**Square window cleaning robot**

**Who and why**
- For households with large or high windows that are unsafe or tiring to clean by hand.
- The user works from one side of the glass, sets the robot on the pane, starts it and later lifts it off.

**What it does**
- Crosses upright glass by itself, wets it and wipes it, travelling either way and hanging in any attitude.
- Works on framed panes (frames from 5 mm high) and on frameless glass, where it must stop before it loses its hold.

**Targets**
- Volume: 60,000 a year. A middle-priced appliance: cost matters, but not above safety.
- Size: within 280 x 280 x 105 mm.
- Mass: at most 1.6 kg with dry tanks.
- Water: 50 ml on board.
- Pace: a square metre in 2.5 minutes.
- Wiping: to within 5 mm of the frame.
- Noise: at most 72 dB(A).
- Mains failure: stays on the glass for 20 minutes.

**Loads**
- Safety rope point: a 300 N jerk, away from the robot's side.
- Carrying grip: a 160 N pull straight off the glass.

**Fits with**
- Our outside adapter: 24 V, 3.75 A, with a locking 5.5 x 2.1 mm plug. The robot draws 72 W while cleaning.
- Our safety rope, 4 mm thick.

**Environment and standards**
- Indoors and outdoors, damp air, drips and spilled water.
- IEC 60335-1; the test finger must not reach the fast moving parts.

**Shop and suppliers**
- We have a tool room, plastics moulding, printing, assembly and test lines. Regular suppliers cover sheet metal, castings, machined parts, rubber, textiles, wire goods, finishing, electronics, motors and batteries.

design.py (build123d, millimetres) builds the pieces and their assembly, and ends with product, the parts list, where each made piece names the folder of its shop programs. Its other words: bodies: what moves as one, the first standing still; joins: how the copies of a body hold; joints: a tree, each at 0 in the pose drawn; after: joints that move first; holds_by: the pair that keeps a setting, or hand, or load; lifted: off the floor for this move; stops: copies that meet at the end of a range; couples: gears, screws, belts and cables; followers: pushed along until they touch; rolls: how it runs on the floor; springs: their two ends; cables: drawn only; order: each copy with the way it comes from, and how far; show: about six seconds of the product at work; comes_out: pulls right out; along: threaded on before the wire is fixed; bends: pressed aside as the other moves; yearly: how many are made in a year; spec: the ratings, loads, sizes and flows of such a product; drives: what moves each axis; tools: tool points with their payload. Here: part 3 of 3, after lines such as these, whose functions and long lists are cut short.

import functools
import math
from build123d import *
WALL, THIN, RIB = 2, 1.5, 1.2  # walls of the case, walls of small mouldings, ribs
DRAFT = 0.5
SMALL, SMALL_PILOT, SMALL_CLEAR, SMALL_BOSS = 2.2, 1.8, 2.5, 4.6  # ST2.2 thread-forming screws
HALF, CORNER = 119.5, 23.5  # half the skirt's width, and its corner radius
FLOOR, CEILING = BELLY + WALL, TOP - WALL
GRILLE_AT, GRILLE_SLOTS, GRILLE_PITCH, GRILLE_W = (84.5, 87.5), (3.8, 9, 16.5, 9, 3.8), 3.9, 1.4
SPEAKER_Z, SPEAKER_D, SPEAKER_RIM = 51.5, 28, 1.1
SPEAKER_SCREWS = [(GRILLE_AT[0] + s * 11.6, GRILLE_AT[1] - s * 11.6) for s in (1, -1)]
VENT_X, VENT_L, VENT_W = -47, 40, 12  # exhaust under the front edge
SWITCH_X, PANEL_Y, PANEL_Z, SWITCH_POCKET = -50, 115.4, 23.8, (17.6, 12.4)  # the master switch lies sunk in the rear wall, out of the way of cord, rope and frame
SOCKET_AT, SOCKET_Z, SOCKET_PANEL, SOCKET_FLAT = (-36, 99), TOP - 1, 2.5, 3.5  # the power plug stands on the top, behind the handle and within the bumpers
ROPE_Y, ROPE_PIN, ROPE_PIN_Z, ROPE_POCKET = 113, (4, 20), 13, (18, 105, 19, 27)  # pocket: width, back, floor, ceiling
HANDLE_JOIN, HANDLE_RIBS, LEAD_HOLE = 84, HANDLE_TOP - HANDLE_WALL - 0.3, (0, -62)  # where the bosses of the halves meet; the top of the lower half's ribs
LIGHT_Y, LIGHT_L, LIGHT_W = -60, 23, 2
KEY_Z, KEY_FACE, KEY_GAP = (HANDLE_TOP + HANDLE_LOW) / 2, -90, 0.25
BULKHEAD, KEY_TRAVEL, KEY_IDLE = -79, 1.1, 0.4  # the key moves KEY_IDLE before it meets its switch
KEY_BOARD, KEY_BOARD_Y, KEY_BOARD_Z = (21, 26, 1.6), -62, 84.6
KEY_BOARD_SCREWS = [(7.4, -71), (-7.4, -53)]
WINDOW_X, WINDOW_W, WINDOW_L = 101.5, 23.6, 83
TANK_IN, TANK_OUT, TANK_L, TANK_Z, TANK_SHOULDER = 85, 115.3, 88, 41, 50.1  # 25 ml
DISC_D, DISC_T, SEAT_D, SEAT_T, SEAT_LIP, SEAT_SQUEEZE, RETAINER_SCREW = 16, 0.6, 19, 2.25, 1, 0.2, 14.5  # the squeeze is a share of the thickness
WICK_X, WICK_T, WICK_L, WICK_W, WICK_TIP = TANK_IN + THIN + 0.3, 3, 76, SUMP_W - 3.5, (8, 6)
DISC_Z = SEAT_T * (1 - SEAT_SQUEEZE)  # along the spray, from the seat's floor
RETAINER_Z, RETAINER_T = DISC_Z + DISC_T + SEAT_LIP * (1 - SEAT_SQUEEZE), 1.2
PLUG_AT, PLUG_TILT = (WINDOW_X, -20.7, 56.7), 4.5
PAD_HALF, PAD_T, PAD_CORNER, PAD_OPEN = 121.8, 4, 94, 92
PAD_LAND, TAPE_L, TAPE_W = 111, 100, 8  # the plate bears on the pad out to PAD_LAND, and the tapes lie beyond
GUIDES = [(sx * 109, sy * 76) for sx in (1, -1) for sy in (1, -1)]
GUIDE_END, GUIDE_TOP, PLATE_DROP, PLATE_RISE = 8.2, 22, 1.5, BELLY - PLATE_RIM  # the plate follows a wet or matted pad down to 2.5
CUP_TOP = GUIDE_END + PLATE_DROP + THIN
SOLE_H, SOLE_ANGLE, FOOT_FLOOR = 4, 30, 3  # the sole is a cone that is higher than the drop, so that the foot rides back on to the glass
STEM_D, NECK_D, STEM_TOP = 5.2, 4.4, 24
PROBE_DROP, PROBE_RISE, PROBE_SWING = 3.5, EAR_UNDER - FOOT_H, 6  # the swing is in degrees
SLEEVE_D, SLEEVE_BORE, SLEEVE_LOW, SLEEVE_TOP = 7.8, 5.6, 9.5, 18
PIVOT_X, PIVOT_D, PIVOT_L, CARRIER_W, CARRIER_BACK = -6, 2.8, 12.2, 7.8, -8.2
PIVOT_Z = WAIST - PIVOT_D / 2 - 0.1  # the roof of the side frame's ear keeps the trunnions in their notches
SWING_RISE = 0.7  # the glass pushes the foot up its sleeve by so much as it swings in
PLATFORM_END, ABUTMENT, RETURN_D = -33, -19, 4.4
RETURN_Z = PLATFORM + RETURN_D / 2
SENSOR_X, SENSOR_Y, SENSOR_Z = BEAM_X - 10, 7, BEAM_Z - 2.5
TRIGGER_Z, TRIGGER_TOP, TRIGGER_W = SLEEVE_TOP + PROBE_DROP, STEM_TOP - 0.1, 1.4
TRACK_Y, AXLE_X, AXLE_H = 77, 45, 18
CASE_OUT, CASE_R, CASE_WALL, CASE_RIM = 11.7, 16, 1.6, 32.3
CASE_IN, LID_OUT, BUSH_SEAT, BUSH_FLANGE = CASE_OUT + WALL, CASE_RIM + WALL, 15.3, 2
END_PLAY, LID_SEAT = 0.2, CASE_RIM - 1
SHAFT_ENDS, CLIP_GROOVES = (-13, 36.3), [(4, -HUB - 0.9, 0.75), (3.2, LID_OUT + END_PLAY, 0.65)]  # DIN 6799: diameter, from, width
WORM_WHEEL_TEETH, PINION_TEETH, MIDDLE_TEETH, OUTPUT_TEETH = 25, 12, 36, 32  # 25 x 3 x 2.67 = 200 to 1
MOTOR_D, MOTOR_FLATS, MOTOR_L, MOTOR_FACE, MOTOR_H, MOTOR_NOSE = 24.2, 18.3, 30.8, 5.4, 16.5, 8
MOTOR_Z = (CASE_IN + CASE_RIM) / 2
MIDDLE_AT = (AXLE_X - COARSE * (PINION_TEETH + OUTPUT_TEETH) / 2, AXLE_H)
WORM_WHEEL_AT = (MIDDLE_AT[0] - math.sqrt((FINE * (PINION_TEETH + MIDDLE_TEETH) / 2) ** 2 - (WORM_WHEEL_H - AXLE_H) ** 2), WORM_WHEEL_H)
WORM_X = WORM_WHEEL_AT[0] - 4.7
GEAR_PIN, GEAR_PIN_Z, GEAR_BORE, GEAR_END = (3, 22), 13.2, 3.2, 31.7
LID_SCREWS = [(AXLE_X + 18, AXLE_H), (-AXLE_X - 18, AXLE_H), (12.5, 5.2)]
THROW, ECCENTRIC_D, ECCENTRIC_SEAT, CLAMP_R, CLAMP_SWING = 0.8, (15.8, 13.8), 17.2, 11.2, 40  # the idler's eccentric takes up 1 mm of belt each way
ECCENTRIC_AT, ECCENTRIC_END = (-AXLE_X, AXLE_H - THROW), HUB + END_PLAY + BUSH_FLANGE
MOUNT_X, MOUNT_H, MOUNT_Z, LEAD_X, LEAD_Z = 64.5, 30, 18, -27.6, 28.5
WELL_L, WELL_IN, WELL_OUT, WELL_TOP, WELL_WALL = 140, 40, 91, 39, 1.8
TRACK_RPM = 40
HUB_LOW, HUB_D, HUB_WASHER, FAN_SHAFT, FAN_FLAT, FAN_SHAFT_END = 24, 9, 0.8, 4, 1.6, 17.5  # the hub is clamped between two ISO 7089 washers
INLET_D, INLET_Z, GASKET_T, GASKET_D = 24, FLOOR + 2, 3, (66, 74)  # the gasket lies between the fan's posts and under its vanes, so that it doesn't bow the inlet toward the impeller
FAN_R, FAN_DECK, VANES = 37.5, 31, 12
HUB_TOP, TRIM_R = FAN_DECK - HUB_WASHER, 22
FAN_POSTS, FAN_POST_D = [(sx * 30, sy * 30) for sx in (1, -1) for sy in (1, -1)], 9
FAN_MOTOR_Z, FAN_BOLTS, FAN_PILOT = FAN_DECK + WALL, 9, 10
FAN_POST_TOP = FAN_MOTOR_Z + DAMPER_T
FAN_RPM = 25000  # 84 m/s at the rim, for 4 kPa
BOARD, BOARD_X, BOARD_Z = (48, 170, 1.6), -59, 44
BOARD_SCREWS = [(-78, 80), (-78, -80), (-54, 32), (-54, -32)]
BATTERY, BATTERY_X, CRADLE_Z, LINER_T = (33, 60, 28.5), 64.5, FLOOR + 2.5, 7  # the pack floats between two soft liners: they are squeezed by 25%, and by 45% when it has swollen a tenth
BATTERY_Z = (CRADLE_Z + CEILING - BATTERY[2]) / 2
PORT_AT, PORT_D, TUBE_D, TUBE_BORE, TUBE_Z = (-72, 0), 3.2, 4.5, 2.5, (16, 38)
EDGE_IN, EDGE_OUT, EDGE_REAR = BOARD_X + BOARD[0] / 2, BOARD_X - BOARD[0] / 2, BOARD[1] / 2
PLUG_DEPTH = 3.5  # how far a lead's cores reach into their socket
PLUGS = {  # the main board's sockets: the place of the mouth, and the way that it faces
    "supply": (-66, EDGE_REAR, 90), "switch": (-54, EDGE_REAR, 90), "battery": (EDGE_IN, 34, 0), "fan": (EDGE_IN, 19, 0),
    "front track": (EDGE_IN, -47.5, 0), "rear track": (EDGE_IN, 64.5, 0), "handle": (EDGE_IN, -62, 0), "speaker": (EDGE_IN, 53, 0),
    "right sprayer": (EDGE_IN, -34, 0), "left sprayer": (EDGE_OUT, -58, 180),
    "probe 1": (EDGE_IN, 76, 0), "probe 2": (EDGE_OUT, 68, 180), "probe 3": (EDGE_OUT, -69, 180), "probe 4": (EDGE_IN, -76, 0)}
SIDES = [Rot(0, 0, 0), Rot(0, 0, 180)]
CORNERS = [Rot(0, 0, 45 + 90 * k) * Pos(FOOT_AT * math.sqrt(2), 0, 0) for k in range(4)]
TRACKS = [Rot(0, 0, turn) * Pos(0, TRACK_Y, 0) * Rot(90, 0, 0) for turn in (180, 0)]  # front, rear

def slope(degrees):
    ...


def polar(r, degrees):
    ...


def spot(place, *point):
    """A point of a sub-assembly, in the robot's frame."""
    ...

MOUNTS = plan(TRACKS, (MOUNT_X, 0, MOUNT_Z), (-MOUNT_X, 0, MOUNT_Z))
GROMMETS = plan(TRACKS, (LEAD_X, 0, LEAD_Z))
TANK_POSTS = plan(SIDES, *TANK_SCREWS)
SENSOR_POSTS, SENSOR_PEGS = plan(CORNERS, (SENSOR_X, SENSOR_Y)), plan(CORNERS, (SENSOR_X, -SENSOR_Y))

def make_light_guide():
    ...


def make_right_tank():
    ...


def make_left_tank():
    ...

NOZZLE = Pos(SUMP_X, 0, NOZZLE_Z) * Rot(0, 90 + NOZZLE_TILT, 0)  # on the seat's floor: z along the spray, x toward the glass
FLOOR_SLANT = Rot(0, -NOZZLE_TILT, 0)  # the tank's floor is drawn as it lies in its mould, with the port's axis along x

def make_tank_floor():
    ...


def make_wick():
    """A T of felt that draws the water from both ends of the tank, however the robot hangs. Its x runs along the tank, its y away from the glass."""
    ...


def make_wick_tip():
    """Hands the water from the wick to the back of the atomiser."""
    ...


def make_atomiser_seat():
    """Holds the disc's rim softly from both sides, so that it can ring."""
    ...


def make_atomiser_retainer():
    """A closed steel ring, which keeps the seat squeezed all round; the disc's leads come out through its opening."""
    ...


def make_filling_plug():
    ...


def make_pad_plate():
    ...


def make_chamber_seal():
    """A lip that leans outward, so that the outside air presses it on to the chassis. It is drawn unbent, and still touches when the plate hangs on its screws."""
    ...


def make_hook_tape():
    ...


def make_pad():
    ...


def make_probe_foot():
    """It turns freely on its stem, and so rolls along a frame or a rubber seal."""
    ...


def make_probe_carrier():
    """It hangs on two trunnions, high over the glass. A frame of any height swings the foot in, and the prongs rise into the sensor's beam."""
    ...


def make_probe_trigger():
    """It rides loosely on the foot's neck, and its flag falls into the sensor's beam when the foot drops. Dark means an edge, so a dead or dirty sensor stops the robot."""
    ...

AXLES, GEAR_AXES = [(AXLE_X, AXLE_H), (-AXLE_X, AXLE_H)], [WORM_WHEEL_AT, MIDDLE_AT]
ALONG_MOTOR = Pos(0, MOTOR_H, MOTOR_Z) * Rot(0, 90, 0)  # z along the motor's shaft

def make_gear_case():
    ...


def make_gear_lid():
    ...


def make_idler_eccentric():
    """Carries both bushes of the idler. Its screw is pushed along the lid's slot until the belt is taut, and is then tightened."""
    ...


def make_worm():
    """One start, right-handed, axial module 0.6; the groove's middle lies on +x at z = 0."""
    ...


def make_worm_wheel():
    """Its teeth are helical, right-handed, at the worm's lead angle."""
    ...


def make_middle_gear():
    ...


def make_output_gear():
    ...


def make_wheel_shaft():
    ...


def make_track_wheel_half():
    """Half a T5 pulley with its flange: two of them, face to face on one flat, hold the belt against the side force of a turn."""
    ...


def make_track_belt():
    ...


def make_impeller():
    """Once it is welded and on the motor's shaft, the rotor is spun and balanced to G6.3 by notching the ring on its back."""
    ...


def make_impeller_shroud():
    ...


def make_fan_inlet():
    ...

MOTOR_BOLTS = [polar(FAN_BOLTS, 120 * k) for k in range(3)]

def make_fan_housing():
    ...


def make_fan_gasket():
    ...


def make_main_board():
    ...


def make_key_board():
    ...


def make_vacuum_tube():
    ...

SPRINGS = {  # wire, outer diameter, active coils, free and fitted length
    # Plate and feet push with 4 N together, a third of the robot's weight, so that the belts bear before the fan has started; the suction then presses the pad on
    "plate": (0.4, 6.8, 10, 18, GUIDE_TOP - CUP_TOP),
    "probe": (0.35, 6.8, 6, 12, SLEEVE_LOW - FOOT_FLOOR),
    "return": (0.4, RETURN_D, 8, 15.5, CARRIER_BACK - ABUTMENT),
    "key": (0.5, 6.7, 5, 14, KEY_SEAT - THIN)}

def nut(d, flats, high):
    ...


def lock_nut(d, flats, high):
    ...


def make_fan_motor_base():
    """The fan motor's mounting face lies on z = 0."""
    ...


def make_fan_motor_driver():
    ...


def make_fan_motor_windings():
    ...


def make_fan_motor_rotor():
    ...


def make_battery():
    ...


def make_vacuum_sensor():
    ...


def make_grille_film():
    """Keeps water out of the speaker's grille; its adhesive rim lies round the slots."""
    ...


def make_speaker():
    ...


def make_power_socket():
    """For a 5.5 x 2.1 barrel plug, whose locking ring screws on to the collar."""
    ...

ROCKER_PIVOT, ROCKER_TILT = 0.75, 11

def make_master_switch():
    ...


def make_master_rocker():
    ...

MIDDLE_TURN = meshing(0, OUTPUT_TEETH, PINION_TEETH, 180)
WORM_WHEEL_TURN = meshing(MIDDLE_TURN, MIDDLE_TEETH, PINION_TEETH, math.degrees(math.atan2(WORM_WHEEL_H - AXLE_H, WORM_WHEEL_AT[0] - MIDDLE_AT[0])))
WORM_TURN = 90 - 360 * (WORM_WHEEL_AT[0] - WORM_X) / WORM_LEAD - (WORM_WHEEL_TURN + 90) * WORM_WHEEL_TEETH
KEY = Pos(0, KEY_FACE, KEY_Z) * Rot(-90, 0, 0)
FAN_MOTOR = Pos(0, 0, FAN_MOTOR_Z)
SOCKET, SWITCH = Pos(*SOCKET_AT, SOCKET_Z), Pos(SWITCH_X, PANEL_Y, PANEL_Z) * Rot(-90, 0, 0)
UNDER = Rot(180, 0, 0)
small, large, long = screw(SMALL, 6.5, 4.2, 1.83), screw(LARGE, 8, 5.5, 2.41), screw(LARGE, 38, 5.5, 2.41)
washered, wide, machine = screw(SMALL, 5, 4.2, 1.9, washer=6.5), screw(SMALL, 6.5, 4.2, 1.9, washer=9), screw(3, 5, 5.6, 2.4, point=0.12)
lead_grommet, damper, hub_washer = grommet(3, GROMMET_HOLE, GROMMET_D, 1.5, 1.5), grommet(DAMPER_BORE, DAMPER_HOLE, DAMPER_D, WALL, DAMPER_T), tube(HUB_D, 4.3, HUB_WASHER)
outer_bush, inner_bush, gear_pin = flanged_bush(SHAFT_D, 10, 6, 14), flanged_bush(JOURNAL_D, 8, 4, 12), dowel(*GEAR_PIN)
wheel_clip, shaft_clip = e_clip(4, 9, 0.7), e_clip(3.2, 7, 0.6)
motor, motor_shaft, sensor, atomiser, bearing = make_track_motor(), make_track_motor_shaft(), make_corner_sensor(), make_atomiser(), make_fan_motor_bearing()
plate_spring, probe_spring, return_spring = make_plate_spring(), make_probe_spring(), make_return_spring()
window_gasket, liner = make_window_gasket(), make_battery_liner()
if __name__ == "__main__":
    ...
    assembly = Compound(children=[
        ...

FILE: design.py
        Pos(0, LIGHT_Y, 0) * make_light_guide(),  # Light guide-1
        Pos(0, KEY_BOARD_Y, KEY_BOARD_Z) * make_key_board(),  # Key board-1
        *[Pos(x, y, KEY_BOARD_Z) * UNDER * small for x, y in KEY_BOARD_SCREWS],  # Key board screw
        Location() * make_right_tank(),  # Right tank-1
        Location() * make_left_tank(),  # Left tank-1
        *[side * FLOOR_SLANT.inverse() * make_tank_floor() for side in SIDES],  # Tank floor
        *[Pos(x, y, TANK_Z + THIN) * small for x, y in TANK_POSTS],  # Tank screw
        *[side * Pos(WINDOW_X, 0, TANK_SHOULDER) * window_gasket for side in SIDES],  # Window gasket
        *[side * Pos(WICK_X, 0, 0) * Rot(90, 90, 0) * make_wick() for side in SIDES],  # Wick
        *[side * NOZZLE * Pos(0, 0, DISC_Z - WICK_TIP[1]) * make_wick_tip() for side in SIDES],  # Wick tip
        *[side * NOZZLE * Pos(0, 0, DISC_Z) * make_atomiser_seat() for side in SIDES],  # Atomiser seat
        *[side * NOZZLE * Pos(0, 0, DISC_Z) * atomiser for side in SIDES],  # Atomiser
        *[side * NOZZLE * Pos(0, 0, RETAINER_Z) * make_atomiser_retainer() for side in SIDES],  # Atomiser retainer
        *[side * NOZZLE * Pos(0, s * RETAINER_SCREW, RETAINER_Z + RETAINER_T) * small for side in SIDES for s in (1, -1)],  # Retainer screw
        *[Pos(s * PLUG_AT[0], *PLUG_AT[1:]) * Rot(0, s * PLUG_TILT, 0) * make_filling_plug() for s in (1, -1)],  # Filling plug
        Location() * make_pad_plate(),  # Pad plate-1
        Location() * make_chamber_seal(),  # Chamber seal-1
        *[Rot(0, 0, 90 * k) * Pos(0, PAD_LAND + 0.5 + TAPE_W / 2, PAD_T) * make_hook_tape() for k in range(4)],  # Hook tape
        Location() * make_pad(),  # Pad-1
        *[Pos(x, y, CUP_TOP) * plate_spring for x, y in GUIDES],  # Plate spring
        *[Pos(x, y, GUIDE_END) * UNDER * washered for x, y in GUIDES],  # Plate screw
        *[corner * make_probe_foot() for corner in CORNERS],  # Probe foot
        *[corner * make_probe_carrier() for corner in CORNERS],  # Probe carrier
        *[corner * make_probe_trigger() for corner in CORNERS],  # Probe trigger
        *[corner * Pos(0, 0, FOOT_FLOOR) * probe_spring for corner in CORNERS],  # Probe spring
        *[corner * Pos(ABUTMENT, 0, RETURN_Z) * Rot(0, 90, 0) * return_spring for corner in CORNERS],  # Return spring
        *[corner * Pos(0, 0, STEM_TOP) * washered for corner in CORNERS],  # Trigger screw
        *[corner * Pos(0, 0, SENSOR_Z) * sensor for corner in CORNERS],  # Corner sensor
        *[Pos(x, y, SENSOR_Z + 2) * small for x, y in SENSOR_POSTS],  # Sensor screw
        *[track * make_gear_case() for track in TRACKS],  # Gear case
        *[track * make_gear_lid() for track in TRACKS],  # Gear lid
        *[track * Pos(x, y, LID_OUT) * small for track in TRACKS for x, y in LID_SCREWS],  # Lid screw
        *[track * ALONG_MOTOR * Pos(0, 0, MOTOR_FACE) * motor for track in TRACKS],  # Track motor
        *[track * ALONG_MOTOR * Pos(0, 0, MOTOR_FACE) * motor_shaft for track in TRACKS],  # Track motor shaft
        *[track * ALONG_MOTOR * Pos(0, 0, WORM_X) * Rot(0, 0, WORM_TURN) * make_worm() for track in TRACKS],  # Worm
        *[track * Pos(*WORM_WHEEL_AT) * Rot(0, 0, WORM_WHEEL_TURN) * make_worm_wheel() for track in TRACKS],  # Worm wheel

        *[track * Pos(*MIDDLE_AT) * Rot(0, 0, MIDDLE_TURN) * make_middle_gear() for track in TRACKS],  # Middle gear
        *[track * Pos(*AXLES[0]) * make_output_gear() for track in TRACKS],  # Output gear
        *[track * Pos(x, y, GEAR_PIN_Z) * gear_pin for track in TRACKS for x, y in GEAR_AXES],  # Gear pin
        *[track * Pos(*ECCENTRIC_AT) * make_idler_eccentric() for track in TRACKS],  # Idler eccentric
        *[track * Pos(*ECCENTRIC_AT) * Pos(0, CLAMP_R, LID_OUT) * small for track in TRACKS],  # Tension screw
        *[track * seat * outer_bush for track in TRACKS for seat in (Pos(*AXLES[0], BUSH_SEAT), Pos(*AXLES[1], ECCENTRIC_END) * UNDER)],  # Outer bush
        *[track * seat * inner_bush for track in TRACKS for seat in (Pos(*AXLES[0], LID_SEAT) * UNDER, Pos(*AXLES[1], CASE_RIM))],  # Inner bush
        *[track * Pos(*axle) * make_wheel_shaft() for track in TRACKS for axle in AXLES],  # Wheel shaft
        *[track * Pos(*axle) * Rot(0, turn, 0) * make_track_wheel_half() for track in TRACKS for axle in AXLES for turn in (0, 180)],  # Track wheel half
        *[track * Pos(x, y, CLIP_GROOVES[0][1] + 0.03) * Rot(0, 0, 90) * wheel_clip for track in TRACKS for x, y in AXLES],  # Wheel clip
        *[track * Pos(x, y, CLIP_GROOVES[1][1] + 0.02) * Rot(0, 0, 90) * shaft_clip for track in TRACKS for x, y in AXLES],  # Shaft clip
        *[track * Pos(0, AXLE_H) * make_track_belt() for track in TRACKS],  # Track belt
        *[Pos(x, y, MOUNT_H - WALL + (CASE_RIM - MOUNT_Z) * slope(DRAFT)) * UNDER * large for x, y in MOUNTS],  # Module screw
        *[Pos(x, y, WELL_TOP) * lead_grommet for x, y in GROMMETS],  # Grommet
        Pos(0, 0, FLOOR) * make_fan_gasket(),  # Fan gasket-1
        Location() * make_fan_inlet(),  # Fan inlet-1
        Location() * make_fan_housing(),  # Fan housing-1
        *[Pos(x, y, FAN_DECK) * damper for x, y in FAN_POSTS],  # Fan grommet
        *[Pos(x, y, FAN_POST_TOP) * wide for x, y in FAN_POSTS],  # Fan screw
        FAN_MOTOR * make_fan_motor_base(),  # Fan motor base-1
        FAN_MOTOR * make_fan_motor_driver(),  # Fan motor driver-1
        FAN_MOTOR * make_fan_motor_windings(),  # Fan motor windings-1
        *[FAN_MOTOR * Pos(0, 0, z) * bearing for z in (1, 15)],  # Fan motor bearing
        FAN_MOTOR * make_fan_motor_rotor(),  # Fan motor rotor-1
        *[Pos(x, y, FAN_DECK) * UNDER * machine for x, y in MOTOR_BOLTS],  # Fan motor screw, thread lock
        Location() * make_impeller(),  # Impeller-1
        Location() * make_impeller_shroud(),  # Impeller shroud-1
        *[Pos(0, 0, z) * hub_washer for z in (HUB_TOP, HUB_LOW - HUB_WASHER)],  # Impeller washer
        Pos(0, 0, HUB_LOW - HUB_WASHER) * UNDER * lock_nut(FAN_SHAFT, 7, 5),  # Impeller nut-1
        Pos(BOARD_X, 0, BOARD_Z) * make_main_board(),  # Main board-1
        *[Pos(x, y, BOARD_Z + BOARD[2]) * small for x, y in BOARD_SCREWS],  # Board screw
        Pos(*PORT_AT, BOARD_Z) * make_vacuum_sensor(),  # Vacuum sensor-1
        Pos(*PORT_AT, TUBE_Z[0]) * make_vacuum_tube(),  # Vacuum tube-1
        *[Pos(BATTERY_X, 0, (low + high - LINER_T) / 2) * liner for low, high in ((CRADLE_Z, BATTERY_Z), (BATTERY_Z + BATTERY[2], CEILING))],  # Battery liner
        Pos(BATTERY_X, 0, BATTERY_Z) * make_battery(),  # Battery-1
        Pos(*GRILLE_AT, CEILING) * make_grille_film(),  # Grille film-1
        Pos(*GRILLE_AT, SPEAKER_Z) * make_speaker(),  # Speaker-1
        *[Pos(x, y, SPEAKER_Z - SPEAKER_RIM) * UNDER * washered for x, y in SPEAKER_SCREWS],  # Speaker screw
        SOCKET * make_power_socket(),  # Power socket-1
        SOCKET * Pos(0, 0, -SOCKET_PANEL - 2) * nut(8, 10, 2),  # Socket nut-1
        SWITCH * make_master_switch(),  # Master switch-1
        SWITCH * Pos(0, 0, ROCKER_PIVOT) * Rot(0, -ROCKER_TILT, 0) * make_master_rocker(),  # Master rocker-1
    ])


# ---------------------------------------------------------------- wiring

def lead(plug, corners, d, colours=("black",), pitch=0, rise=2.1):
    """The cores of a lead, side by side from one of the main board's sockets along its corner points, each corner rounded."""
    x, y, facing = PLUGS[plug]
    start, out = Vector(x, y, BOARD_Z + BOARD[2] + rise), Vector(*polar(1, facing))
    points = [start - out * PLUG_DEPTH, start + out * corners[0], *map(Vector, corners[1:])]
    radius, side = 3.3 * d + pitch * (len(colours) - 1) / 2, Vector(-out.Y, out.X)
    stations = [(points[0], out, side)]
    for before, corner, after in zip(points, points[1:], points[2:]):
        a, b = (corner - before).normalized(), (after - corner).normalized()
        turn = a.get_angle(b)
        stations.append((corner - a * radius * slope(turn / 2), a, side))
        side = side.rotate(Axis((0, 0, 0), a.cross(b)), turn)
        stations.append((corner + b * radius * slope(turn / 2), b, side))
    stations.append((points[-1], b, side))
    return [{"d": d, "finish": f"{colour} plastic", "through": [["frame", list(p + across * (k - (len(colours) - 1) / 2) * pitch), list(along)] for p, along, across in stations]}
            for k, colour in enumerate(colours)]


def probe_end(k):
    """The last corners of a probe's lead: it comes down to the back of its sensor."""
    return [spot(CORNERS[k], SENSOR_X - 13, 0, SENSOR_Z + 3.5), spot(CORNERS[k], SENSOR_X - 4, 0, SENSOR_Z + 3.5)]


def disc_end(k):
    """The last corners of a sprayer's lead: it rises from the floor, over the retainer and through its opening, on to the disc."""
    return [spot(SIDES[k] * NOZZLE, r, 0, z) for r, z in ((13.5, RETAINER_Z + RETAINER_T + 1), (6.2, RETAINER_Z + RETAINER_T + 1), (4.6, DISC_Z + DISC_T + 0.2))]


TWIN = ("red", "black")
DISC_LEAD = disc_end(0)[0]

# Rails. 24 V 3.75 A from the outside adapter, through a 5 A socket, plug and fuse and a diode. Cleaning takes 3 A, and 3.7 A with both tracks at their limit; the fan starts before the tracks do.
# 14.8 V 0.85 Ah from the pack, through a 3 A fuse and a step-up converter to 18.75 V: when the mains fail the fan runs on at 18500 rpm, which gives 2.2 kPa and 84 N.
# Both reach the main rail through a 35 A transistor. The master switch works its gate (0.1 mA, two cores), and the controller holds it on for as long as the fan runs.
# The charger (0.3 A, 16.74 V, three cores with the thermistor) lies ahead of that switch, and the controller pauses it while both tracks are at their limit. From the main rail come 5 V 1 A and 3.3 V 0.3 A.
# Fan motor (2.3 A, 3.4 A as it starts; its own driver holds the speed): main rail, speed command and speed signal, four cores on a 5 A plug.
# Track motors (0.3 A, limited to 0.6 A): an H-bridge each on the main rail, whose shunt the controller reads; six cores with the Hall encoder's 3.3 V and two channels. The worms hold, so there is no brake.
# The controller holds the vacuum near 2.8 kPa, and eases the fan in a turn when the tracks near their limit.
# Atomisers (2 W, the leading one at a time): a half bridge and a resonant coil each on the main rail, two cores. Speaker: amplifier on the 5 V, two cores. Corner sensors: 3.3 V and one input each, three cores.
# Handle: start key (it stops the tracks; a long press stops the fan), two LEDs and the infrared receiver, seven cores with a second ground; no other plug has seven poles. Vacuum sensor and inertial sensor: on the main board.
# The leads of the tracks, the handle and the power socket lie in loops, so that a module can be drawn out of its well and the cover lifted.
CABLES = [
    *lead("supply", [11, (-93, EDGE_REAR + 11, 44), (-93, 110.5, 44), (SOCKET_AT[0], 110.5, SOCKET_Z - 11.5), (*SOCKET_AT, SOCKET_Z - 11.5)], 1.6, TWIN, 3, 2.4),
    *lead("switch", [PANEL_Y - 15 - EDGE_REAR, (SWITCH_X + 2.5, PANEL_Y - 15, PANEL_Z + 1)], 1.2, ("red", "red"), 2.5, 3),
    *lead("battery", [55, (37, 22, 40), (BATTERY_X - BATTERY[0] / 2, 22, 40)], 1.3, ("red", "white", "black"), 2.5, 3),
    *lead("fan", [8, (-19.5, 11.5, 38), (-14.6, 8.6, 38)], 1.2, ("yellow", "blue", "black", "red"), 1.6, 3),
    *lead("front track", [20, (10, -54, 44), (62, -62, 44), (62, -41, 52), (*GROMMETS[0], 52), (*GROMMETS[0], MOTOR_H + 9.5)], 3),
    *lead("rear track", [70, (35, 42, 52), (*GROMMETS[1], 52), (*GROMMETS[1], MOTOR_H + 9.5)], 3),
    *lead("handle", [12, (-23, -86, 43.5), (24, -86, 43.5), (24, LEAD_HOLE[1], 46), (*LEAD_HOLE, 46), (*LEAD_HOLE, KEY_BOARD_Z - 4)], 1, ("red", "black", "white", "green", "orange", "yellow", "black"), 1.25),
    *lead("speaker", [GRILLE_AT[0] - EDGE_IN, (GRILLE_AT[0], GRILLE_AT[1] - 9.5, SPEAKER_Z - 4.2)], 1, TWIN, 1.25),
    *lead("right sprayer", [116, (82.3, -34, DISC_LEAD[2]), (DISC_LEAD[0], -24, DISC_LEAD[2]), *disc_end(0)], 1, TWIN, 1.1, 2.6),
    *lead("left sprayer", [13.5, (-DISC_LEAD[0], -58, DISC_LEAD[2]), *disc_end(1)], 1, TWIN, 1.1, 2.6),
    *lead("probe 1", [112, *probe_end(0)], 2, ("grey",)),
    *lead("probe 2", [9, (-88, 76, 35), *probe_end(1)], 2, ("grey",)),
    *lead("probe 3", [9, (-88, -76, 35), *probe_end(2)], 2, ("grey",)),
    *lead("probe 4", [112, *probe_end(3)], 2, ("grey",))]


# ---------------------------------------------------------------- product

def copies(name, first, last=None):
    return [f"{name}-{k}" for k in range(first, (last or first) + 1)]


def way(place, *direction):
    return [round(a - b, 6) for a, b in zip(spot(place, *direction), spot(place, 0, 0, 0))]


def put(what, direction=(0, 0, 1), travel=50):
    return {"put": [what] if isinstance(what, str) else what, "from": list(direction), "travel": travel}


def made(folder, material, finish, **more):
    return {"folder": folder, "material": material, "finish": finish, **more}


def bought(name, material, finish, grams, **more):
    return {"bought": name, "material": material, "finish": finish, "grams": grams, **more}


def thread(male, d, pitch, start, end):
    return {"male": male, "d": d, "pitch": pitch, "from": list(start), "to": list(end)}


GREY, BLACK, BLUE, WHITE, BELOW = "#545958 plastic", "black plastic", "#26268c plastic", "white plastic", (0, 0, -1)
TRACK_MOTOR = "brushed DC motor 280 with knurled shaft, Hall encoder and suppression capacitors, 24 V 5 W, 8000 rpm"
FAN_MOTOR_NAME = "brushless fan motor with built-in driver and Hall speed signal, 24 V 55 W, 25000 rpm"
ROCKER = "snap-in rocker switch KCD11, 1-pole, 3 A"
TACT = "tactile switch 7 x 7, upright, through-hole, 1.6 N, soft plunger that makes at 0.3 of its 1 mm"
SOCKET_NAME = "DC barrel socket 5.5 x 2.1 with locking collar, M8 panel nut, 24 V 5 A"
WASHER_SCREW = bought("washer-head screw for plastics 2.2 x 5, washer 6.5", "steel", "zinc steel", 0.4, threads=[thread(True, SMALL, -0.99, (0, 0, 0), (0, 0, -5))])

product = {
    "name": "Square window cleaning robot",
    "yearly": 60000,
    "pieces": {
        "Chassis": made("chassis", "PC-ABS", GREY),
        "Side frame": made("side_frame", "ABS", GREY),
        "Top cover": made("top_cover", "ABS", GREY),
        "Motor cap": made("motor_cap", "ABS", "#a4a5ad plastic"),
        "Handle top": made("handle_top", "ABS", "#dcdde0 paint"),
        "Handle bottom": made("handle_bottom", "ABS", "#dcdde0 paint"),
        "Key ring": made("key_ring", "ABS", "chrome"),
        "Start key": made("start_key", "ABS", "#3f4244 plastic"),
        "Light guide": made("light_guide", "PC", "#16142a plastic"),
        "Right tank": made("right_tank", "PC", BLUE),
        "Left tank": made("left_tank", "PC", BLUE),
        "Tank floor": made("tank_floor", "PC", BLUE),
        "Wick": made("wick", "felt", "white felt"),
        "Wick tip": made("wick_tip", "felt", "white felt"),
        "Atomiser seat": made("atomiser_seat", "silicone", "white rubber"),
        "Atomiser retainer": made("atomiser_retainer", "stainless steel 304", "stainless steel"),
        "Window gasket": made("window_gasket", "foam", "black foam"),  # closed-cell EPDM sponge, ASTM D1056 2A1
        "Filling plug": made("filling_plug", "silicone", "#5ba0d5 rubber"),
        "Pad plate": made("pad_plate", "ABS", "#3a3b3f plastic"),
        "Chamber seal": made("chamber_seal", "silicone", "black rubber"),
        "Hook tape": made("hook_tape", "fabric", "black fabric"),
        "Pad": made("pad", "fabric", "#bcd3e8 fabric"),
        "Probe foot": made("probe_foot", "acetal (POM)", BLACK),
        "Probe carrier": made("probe_carrier", "PA6", BLACK),
        "Probe trigger": made("probe_trigger", "ABS", BLACK),
        "Gear case": made("gear_case", "PA6-GF30", BLACK),
        "Gear lid": made("gear_lid", "PA6-GF30", BLACK),
        "Worm": made("worm", "brass C360", "brass"),
        "Worm wheel": made("worm_wheel", "acetal (POM)", WHITE),
        "Middle gear": made("middle_gear", "PA6-GF30", "#e6dfc4 plastic"),
        "Output gear": made("output_gear", "acetal (POM)", WHITE),
        "Wheel shaft": made("wheel_shaft", "stainless steel 303", "stainless steel"),
        "Track wheel half": made("track_wheel_half", "acetal (POM)", WHITE),
        "Idler eccentric": made("idler_eccentric", "PA6-GF30", BLACK),
        "Impeller": made("impeller", "PC", BLACK),
        "Impeller shroud": made("impeller_shroud", "PC", BLACK),
        "Fan inlet": made("fan_inlet", "ABS", BLACK),
        "Fan housing": made("fan_housing", "PA6-GF30", BLACK),
        "Fan gasket": made("fan_gasket", "foam", "black foam"),  # closed-cell EPDM sponge, ASTM D1056 2A1
        "Battery liner": made("battery_liner", "foam", "black foam"),  # soft open-cell polyether foam, 3 to 5 kPa at 25%
        "Vacuum tube": made("vacuum_tube", "silicone", "white rubber"),
        "Main board": made("main_board", "FR4", "green"),
        "Key board": made("key_board", "FR4", "green"),
        **{f"{name.capitalize()} spring": made(f"{name}_spring", "stainless steel 304", "stainless steel") for name in SPRINGS},
        "Track motor": bought(TRACK_MOTOR, "steel", "zinc steel", 44),
        "Track motor shaft": bought(TRACK_MOTOR, "steel", "steel", 2.5),
        "Fan motor base": bought(FAN_MOTOR_NAME, "aluminium", "aluminium", 8, threads=[thread(False, 3, 0.5, (x, y, 0), (x, y, 4)) for x, y in MOTOR_BOLTS]),
        "Fan motor driver": bought(FAN_MOTOR_NAME, "FR4", "green", 4),
        "Fan motor windings": bought(FAN_MOTOR_NAME, "copper on silicon steel", "copper", 22),
        "Fan motor bearing": bought(FAN_MOTOR_NAME, "bearing steel", "steel", 1.3),
        "Fan motor rotor": bought(FAN_MOTOR_NAME, "steel", "zinc steel", 32, threads=[thread(True, FAN_SHAFT, 0.7, (0, 0, HUB_LOW + 1 - FAN_MOTOR_Z), (0, 0, FAN_SHAFT_END - FAN_MOTOR_Z))]),
        "Atomiser": bought("ultrasonic mesh atomiser disc 16 mm, 110 kHz, 2 W", "stainless steel and piezo ceramic", "stainless steel", 0.7),
        "Corner sensor": bought("slotted optical sensor, 5 mm slot, 3.3 V, with lead", "PBT", BLACK, 1.5),
        "Vacuum sensor": bought("pressure sensor XGZP6859D, 0 to -10 kPa, 3.3 V", "PPS", BLACK, 0.5),
        "Battery": bought("lithium polymer battery pack 14.8 V 0.85 Ah with protection board and thermistor", "lithium polymer cells", "#2f62b5 plastic", 94),
        "Grille film": bought("self-adhesive waterproof acoustic membrane 24 mm, polyurethane film", "polyurethane", BLACK, 0.1),
        "Speaker": bought("mylar-cone speaker 28 mm, 8 ohm, 1 W", "zinc steel", "black", 5.5),
        "Power socket": bought(SOCKET_NAME, "brass, nickel-plated", "nickel", 3.5, threads=[thread(True, 8, 0.75, (0, 0, 0), (0, 0, -8))]),
        "Socket nut": bought(SOCKET_NAME, "brass, nickel-plated", "nickel", 0.6, threads=[thread(False, 8, 0.75, (0, 0, 0), (0, 0, 2))]),
        "Master switch": bought(ROCKER, "pa66", BLACK, 1.4),
        "Master rocker": bought(ROCKER, "pa66", BLACK, 0.5),
        "Start switch": bought(TACT, "pa66", BLACK, 0.4),
        "Start switch plunger": bought(TACT, "pa66", BLACK, 0.05),
        "Track belt": bought("toothed belt T5-280, 18 wide, with aramid cords and a cross-ribbed grip backing", "rubber CR", "#6f7275 rubber", 17),
        "Grommet": bought("slit rubber grommet for an 11 mm hole, 11 x 3, 1.5 mm panel", "rubber", "black rubber", 0.7),
        "Fan grommet": bought("rubber grommet for an 8 mm hole, 8 x 5, 2 mm panel, 40 Shore A", "rubber", "black rubber", 0.4),
        "Outer bush": bought("flanged sintered bush 6 x 10 x 6, flange 14 x 2", "sintered bronze SINT-A50, oil-soaked", "bronze", 3),
        "Inner bush": bought("flanged sintered bush 4 x 8 x 4, flange 12 x 2", "sintered bronze SINT-A50, oil-soaked", "bronze", 1.8),
        "Gear pin": {"bought": "ISO2338 3x22"},
        "Rope pin": {"bought": "ISO2338 4x20"},
        "Wheel clip": {"bought": "DIN6799 4"},
        "Shaft clip": {"bought": "DIN6799 3.2"},
        "Impeller nut": {"bought": "ISO10511 M4"},
        "Impeller washer": {"bought": "ISO7089 M4"},
        "Fan screw": bought("washer-head screw for plastics 2.2 x 6.5, washer 9", "steel", "zinc steel", 0.6, threads=[thread(True, SMALL, -0.99, (0, 0, 0), (0, 0, -6.5))]),
        "Fan motor screw, thread lock": {"bought": "ISO7045 M3x5"},
        "Handle screw": {"bought": "TAPPING 2.9x38"},
        **{f"{name} screw": {"bought": "TAPPING 2.9x8"} for name in ("Case", "Module")},
        **{f"{name} screw": {"bought": "TAPPING 2.2x6.5"} for name in ("Key board", "Tank", "Retainer", "Sensor", "Lid", "Tension", "Board")},
        **{f"{name} screw": WASHER_SCREW for name in ("Plate", "Trigger", "Speaker")}},
    "bodies": {
        "frame": ["Chassis-1"],
        "impeller": ["Impeller-1", "Impeller shroud-1", *copies("Impeller washer", 1, 2), "Impeller nut-1", "Fan motor rotor-1"],
        "pad plate": ["Pad plate-1", "Chamber seal-1", *copies("Hook tape", 1, 4)],
        "pad": ["Pad-1"],
        "start key": ["Start key-1", "Key ring-1"],
        "plunger": ["Start switch plunger-1"],
        "rocker": ["Master rocker-1"]},
    "joins": [  # the welds are ultrasonic: cap, tank floors and impeller carry the energy directors
        ["Motor cap-1", "Top cover-1", "weld"], ["Start key-1", "Key ring-1", "glue"],
        ["Start switch-1", "Key board-1", "solder"], ["Vacuum sensor-1", "Main board-1", "solder"],
        ["Vacuum tube-1", "Chassis-1", "press"], ["Vacuum tube-1", "Vacuum sensor-1", "press"], ["Master switch-1", "Side frame-1", "snap"],
        ["Impeller shroud-1", "Impeller-1", "weld"], ["Chamber seal-1", "Pad plate-1", "press"],
        ["Grille film-1", "Top cover-1", "glue"], ["Battery liner-1", "Chassis-1", "glue"], ["Battery liner-2", "Top cover-1", "glue"], *[[part, "Fan housing-1", "snap"] for part in copies("Fan grommet", 1, 4)],
        *[[tape, "Pad plate-1", "glue"] for tape in copies("Hook tape", 1, 4)]],
    "joints": [
        {"name": "fan", "type": "hinge", "on": "frame", "moves": "impeller", "at": [0, 0, FAN_DECK], "axis": [0, 0, -1]},
        {"name": "pad float", "type": "slide", "on": "frame", "moves": "pad plate", "at": [0, 0, CUP_TOP], "axis": [0, 0, 1], "range": [-PLATE_DROP, PLATE_RISE], "lifted": True},
        {"name": "pad change", "type": "slide", "on": "pad plate", "moves": "pad", "at": [0, 0, PAD_T], "axis": [0, 0, -1], "range": [0, 15], "comes_out": True, "lifted": True,
         "holds_by": ["Hook tape-1", "Pad-1"]},  # the pad is peeled off its four tapes
        {"name": "start key", "type": "slide", "on": "frame", "moves": "start key", "at": [0, BULKHEAD, KEY_Z], "axis": [0, 1, 0], "range": [0, KEY_TRAVEL]},
        {"name": "start switch", "type": "slide", "on": "frame", "moves": "plunger", "at": [0, BULKHEAD, KEY_Z], "axis": [0, 1, 0], "range": [0, KEY_TRAVEL - KEY_IDLE]},
        {"name": "master switch", "type": "hinge", "on": "frame", "moves": "rocker", "at": spot(SWITCH, 0, 0, ROCKER_PIVOT), "axis": way(SWITCH, 0, 1, 0), "range": [0, 2 * ROCKER_TILT],
         "holds_by": ["Master switch-1", "Master rocker-1"]}],
    "stops": [
        {"joint": "pad float", "at": -PLATE_DROP, "between": ["Pad plate-1", "Plate screw-1"]},
        {"joint": "pad float", "at": PLATE_RISE, "between": ["Pad plate-1", "Chassis-1"]},
        {"joint": "start key", "at": 0, "between": ["Key ring-1", "Handle top-1"]},
        {"joint": "start key", "at": KEY_TRAVEL, "between": ["Start key-1", "Handle top-1"]}],
    "couples": [],
    "followers": [{"joint": "start switch", "between": ["Start switch plunger-1", "Start key-1"], "toward": -1}],
    "bends": [["Chamber seal-1", "Chassis-1"]],
    "springs": [
        {"copy": "Key spring-1", "from": ["start key", spot(KEY, 0, 0, THIN)], "to": ["frame", spot(KEY, 0, 0, THIN + SPRINGS["key"][4])]},
        *[{"copy": f"Plate spring-{k}", "from": ["pad plate", [x, y, CUP_TOP]], "to": ["frame", [x, y, GUIDE_TOP]]} for k, (x, y) in enumerate(GUIDES, 1)]],
    "drives": [{"joint": "fan", "by": ["Fan motor windings-1", "Fan motor rotor-1"], "rated": 0.017, "peak": 0.025, "speed": 6 * FAN_RPM, "brake": False}],
    "tools": [{"on": tank, "at": [s * WINDOW_X, 0, TANK_SHOULDER], "payload_kg": 0.025} for tank, s in (("Right tank-1", 1), ("Left tank-1", -1))],
    "rolls": {"along": [1, 0, 0], "wheels": [["front track", "Track wheel half-1"], ["rear track", "Track wheel half-5"]]},
    "cables": CABLES,
    "order": [],
    "show": [
        {"move": {"master switch": 2 * ROCKER_TILT}, "light": True, "seconds": 0.3},
        {"move": {"start key": KEY_TRAVEL}, "seconds": 0.3},
        {"move": {"start key": 0, "fan": 720, "pad float": 1}, "seconds": 0.7},
        {"move": {"roll": 200, "fan": 3600, "pad float": 0}, "seconds": 2.5, "steady": True},
        {"move": {f"probe {k} {joint}": to for k in (1, 4) for joint, to in (("push", PROBE_SWING), ("drop", SWING_RISE))}, "seconds": 0.3},
        {"move": {"roll": 0, "fan": 6480, **{f"probe {k} {joint}": 0 for k in (1, 4) for joint in ("push", "drop")}}, "seconds": 2.5, "steady": True}],
    "spec": {
        "size": [250, 250, 104], "grams": 1430, "volts": 24, "watts": 72, "run_hours": 0.33,  # on the pack only the fan runs, and takes 25 W from it; it holds, and doesn't clean
        "loads": [{"on": "Rope pin-1", "newtons": 300, "way": [0, 1, 0], "at": [0, ROPE_Y, PANEL_Z]},  # the jerk of a fall into the safety rope
                  {"on": "Handle bottom-1", "newtons": 160, "way": [0, 0, 1]}],  # the pull that takes the running robot off the glass
        "flows": [{"of": "air", "bar": 0.04, "in": [INLET_D / 3, 0, FLOOR + 1], "out": [VENT_X, VENT_W - 3 - HALF, FLOOR + 1], "bore": 5}]}}  # 0.04 bar below the room's pressure

order = product["order"]
for k, (name, track) in enumerate(zip(("front", "rear"), TRACKS), 1):
    inward, outward = way(track, 0, 0, 1), way(track, 0, 0, -1)
    pair = lambda piece: copies(piece, 2 * k - 1, 2 * k)
    on_axle = lambda n: [*copies("Track wheel half", 2 * n - 1, 2 * n), *(f"{piece}-{n}" for piece in ("Wheel shaft", "Wheel clip", "Shaft clip"))]
    halves = copies("Track wheel half", 4 * k - 3, 4 * k)
    inner, outer, outer_bushes, inner_bushes, shafts = halves[::2], halves[1::2], pair("Outer bush"), pair("Inner bush"), pair("Wheel shaft")
    product["bodies"] |= {
        f"{name} drive wheel": [*on_axle(2 * k - 1), f"Output gear-{k}"], f"{name} idler": on_axle(2 * k), f"{name} middle gear": [f"Middle gear-{k}"],
        f"{name} worm wheel": [f"Worm wheel-{k}"], f"{name} worm": [f"Worm-{k}", f"Track motor shaft-{k}"]}
    product["joints"] += [
        *[{"name": f"{name} {joint}", "type": "hinge", "on": "frame", "moves": f"{name} {body}", "at": spot(track, *at, MOTOR_Z), "axis": [0, 1, 0]}
          for joint, body, at in (("track", "drive wheel", AXLES[0]), ("idler", "idler", AXLES[1]), ("middle gear", "middle gear", MIDDLE_AT), ("worm wheel", "worm wheel", WORM_WHEEL_AT))],
        {"name": f"{name} motor", "type": "hinge", "on": "frame", "moves": f"{name} worm", "at": spot(track, WORM_X, MOTOR_H, MOTOR_Z), "axis": [1, 0, 0]}]
    product["couples"] += [
        {"follows": f"{name} idler", "drive": f"{name} track", "between": inner[::-1], "belt": f"Track belt-{k}"},
        {"follows": f"{name} middle gear", "drive": f"{name} track", "ratio": -OUTPUT_TEETH / PINION_TEETH, "between": [f"Middle gear-{k}", f"Output gear-{k}"]},
        {"follows": f"{name} worm wheel", "drive": f"{name} middle gear", "ratio": -MIDDLE_TEETH / PINION_TEETH, "between": [f"Worm wheel-{k}", f"Middle gear-{k}"]},
        {"follows": f"{name} motor", "drive": f"{name} worm wheel", "ratio": WORM_WHEEL_TEETH, "between": [f"Worm-{k}", f"Worm wheel-{k}"]}]
    # 6 mN m lasting and 13 at the current limit, 200 to 1, 37% through the greased worm and spur gears
    product["drives"].append({"joint": f"{name} track", "by": [f"Track motor-{k}", f"Track motor shaft-{k}"], "rated": 0.42, "peak": 0.95, "speed": 6 * TRACK_RPM, "brake": False})
    product["joins"] += [
        *[[bush, f"{seat}-{k}", "press"] for bush, seat in zip(outer_bushes + inner_bushes, ("Gear case", "Idler eccentric", "Gear lid", "Idler eccentric"))],
        *[[clip, shaft, "snap"] for kind in ("Wheel clip", "Shaft clip") for clip, shaft in zip(pair(kind), shafts)],
        [f"Worm-{k}", f"Track motor shaft-{k}", "press"], [f"Grommet-{k}", "Chassis-1", "snap"]]
    order += [
        {"group": f"{name} motor", "steps": [put([f"Track motor-{k}", f"Track motor shaft-{k}"]), put(f"Worm-{k}", way(track, 1, 0, 0), 15)]},
        {"group": f"{name} lid", "steps": [put(f"Gear lid-{k}"), put(inner_bushes[0], outward, 10)]},
        {"group": f"{name} eccentric", "steps": [put(f"Idler eccentric-{k}"), put(outer_bushes[1], outward, 10), put(inner_bushes[1], inward, 10)]},
        {"group": f"{name} module", "steps": [
            put(f"Gear case-{k}"), put(outer_bushes[0], inward, 25), put(pair("Gear pin"), inward, 25), put(shafts[0], inward),
            *[put(part, inward, 30) for part in (f"@{name} eccentric", f"@{name} motor", f"Output gear-{k}", f"Worm wheel-{k}", f"Middle gear-{k}", f"@{name} lid")],
            put(copies("Lid screw", 3 * k - 2, 3 * k), inward, 30), put(f"Tension screw-{k}", inward, 30), put(shafts[1], outward),
            put(pair("Shaft clip"), BELOW, 20), put(inner, outward, 30), put(f"Track belt-{k}", outward, 30), put(outer, outward, 30),
            put(pair("Wheel clip"), BELOW, 20)]}]

for k, corner in enumerate(CORNERS, 1):
    carrier, trigger, foot = f"carrier {k}", f"trigger {k}", f"probe {k}"
    product["bodies"] |= {carrier: [f"Probe carrier-{k}"], trigger: [f"Probe trigger-{k}"], foot: [f"Probe foot-{k}", f"Trigger screw-{k}"]}
    product["joints"] += [
        {"name": f"{foot} push", "type": "hinge", "on": "frame", "moves": carrier, "at": spot(corner, PIVOT_X, 0, PIVOT_Z), "axis": way(corner, 0, 1, 0), "range": [0, PROBE_SWING],
         "after": {f"{foot} drop": SWING_RISE}},
        {"name": f"{foot} drop", "type": "slide", "on": carrier, "moves": trigger, "at": spot(corner, 0, 0, SLEEVE_TOP), "axis": [0, 0, 1], "range": [-PROBE_DROP, PROBE_RISE], "lifted": True},
        {"name": f"{foot} roll", "type": "hinge", "on": trigger, "moves": foot, "at": spot(corner, 0, 0, TRIGGER_Z + 1), "axis": [0, 0, 1]}]
    product["stops"] += [
        *[{"joint": f"{foot} push", "at": end, "between": [f"Probe carrier-{k}", "Chassis-1"]} for end in (0, PROBE_SWING)],
        {"joint": f"{foot} drop", "at": -PROBE_DROP, "between": [f"Probe trigger-{k}", f"Probe carrier-{k}"]},
        {"joint": f"{foot} drop", "at": PROBE_RISE, "between": [f"Probe foot-{k}", "Chassis-1"]}]
    product["springs"] += [
        {"copy": f"Probe spring-{k}", "from": [foot, spot(corner, 0, 0, FOOT_FLOOR)], "to": [carrier, spot(corner, 0, 0, SLEEVE_LOW)]},
        {"copy": f"Return spring-{k}", "from": ["frame", spot(corner, ABUTMENT, 0, RETURN_Z)], "to": [carrier, spot(corner, CARRIER_BACK, 0, RETURN_Z)]}]
    order.append({"group": carrier, "steps": [put(f"Probe carrier-{k}"), put(f"Return spring-{k}", way(corner, -1, 0, 0), 10)]})

for k, (name, side) in enumerate(zip(("Right", "Left"), SIDES), 1):
    product["joins"] += [[f"{name} tank-1", f"Tank floor-{k}", "weld"], [f"Filling plug-{k}", f"{name} tank-1", "snap"], [f"Atomiser-{k}", f"Atomiser seat-{k}", "snap"],
                         [f"Window gasket-{k}", f"{name} tank-1", "glue"]]
    spray = way(side * NOZZLE, 0, 0, 1)
    order.append({"group": f"{name} atomiser", "steps": [put(f"Atomiser seat-{k}"), put(f"Atomiser-{k}", spray, 5)]})
    order.append({"group": f"{name} sprayer", "steps": [
        put(f"Tank floor-{k}"), put(f"Wick-{k}", travel=30), put(f"{name} tank-1", travel=12), put(f"Window gasket-{k}", travel=12),
        *[put(part, spray, 25) for part in (f"Wick tip-{k}", f"@{name} atomiser", f"Atomiser retainer-{k}", copies("Retainer screw", 2 * k - 1, 2 * k))]]})

order += [
    {"group": "impeller", "steps": [put("Impeller-1"), put("Impeller shroud-1", BELOW, 10)]},
    {"group": "fan", "steps": [
        put("Fan housing-1"), put(copies("Fan grommet", 1, 4), travel=10), put(["Fan motor base-1", "Fan motor driver-1", "Fan motor windings-1", *copies("Fan motor bearing", 1, 2), "Fan motor rotor-1"], travel=20),
        put(copies("Fan motor screw, thread lock", 1, 3), BELOW, 25), *[put(part, BELOW, 20) for part in ("Impeller washer-1", "@impeller", "Impeller washer-2", "Impeller nut-1")]]},
    {"group": "board", "steps": [put("Main board-1"), put("Vacuum sensor-1", BELOW, 10)]},
    {"group": "side", "steps": [put("Side frame-1"), put(["Master switch-1", "Master rocker-1"], (0, 1, 0), 25)]},
    {"group": "key", "steps": [put("Key ring-1"), put("Start key-1", (0, -1, 0), 15), put("Key spring-1", (0, 1, 0), 15)]},
    {"group": "key board", "steps": [put("Key board-1"), put(["Start switch-1", "Start switch plunger-1"], travel=10)]},
    {"group": "handle", "steps": [
        put("Handle top-1"), *[put(part, BELOW, 30) for part in ("Light guide-1", "@key", "@key board", copies("Key board screw", 1, 2), "Handle bottom-1")]]},
    {"group": "cover", "steps": [
        put("Top cover-1"), put("Motor cap-1", BELOW, 30), put("Power socket-1", travel=20),
        *[put(part, BELOW, 30) for part in ("Socket nut-1", "Grille film-1", "Speaker-1", copies("Speaker screw", 1, 2), "Battery liner-2")],
        put("@handle", travel=20), put(copies("Handle screw", 1, 4), BELOW)]},
    {"group": "plate", "steps": [put("Pad plate-1"), put("Chamber seal-1", travel=10), *[put(tape, BELOW, 10) for tape in copies("Hook tape", 1, 4)]]},
    put("Chassis-1"), put("@front module", BELOW), put("@rear module", BELOW), put(copies("Module screw", 1, 4), BELOW),
    put(copies("Grommet", 1, 2), travel=15),  # each is opened and laid round its lead once the plug is through the roof
    put("Fan gasket-1"), put("Fan inlet-1"), put("@fan"), put(copies("Fan screw", 1, 4)),
    *[put(f"@carrier {k}") for k in range(1, 5)], put(copies("Probe spring", 1, 4), BELOW, 15), put(copies("Probe foot", 1, 4), BELOW, 30),
    *[put(copies(piece, 1, 4)) for piece in ("Probe trigger", "Trigger screw", "Corner sensor", "Sensor screw")],
    put("Battery liner-1"), put("Battery-1"), put("Vacuum tube-1"), put("@board"), put(copies("Board screw", 1, 4)),
    put("@side"), put("Rope pin-1"), put("@Right sprayer"), put("@Left sprayer"), put(copies("Tank screw", 1, 4)),
    put("@cover"), put(copies("Case screw", 1, 8), BELOW), put(copies("Plate spring", 1, 4), BELOW, 20), put("@plate", BELOW, 20), put(copies("Plate screw", 1, 4), BELOW, 20),
    put("Pad-1", BELOW, 15), put(copies("Filling plug", 1, 2), travel=15)]
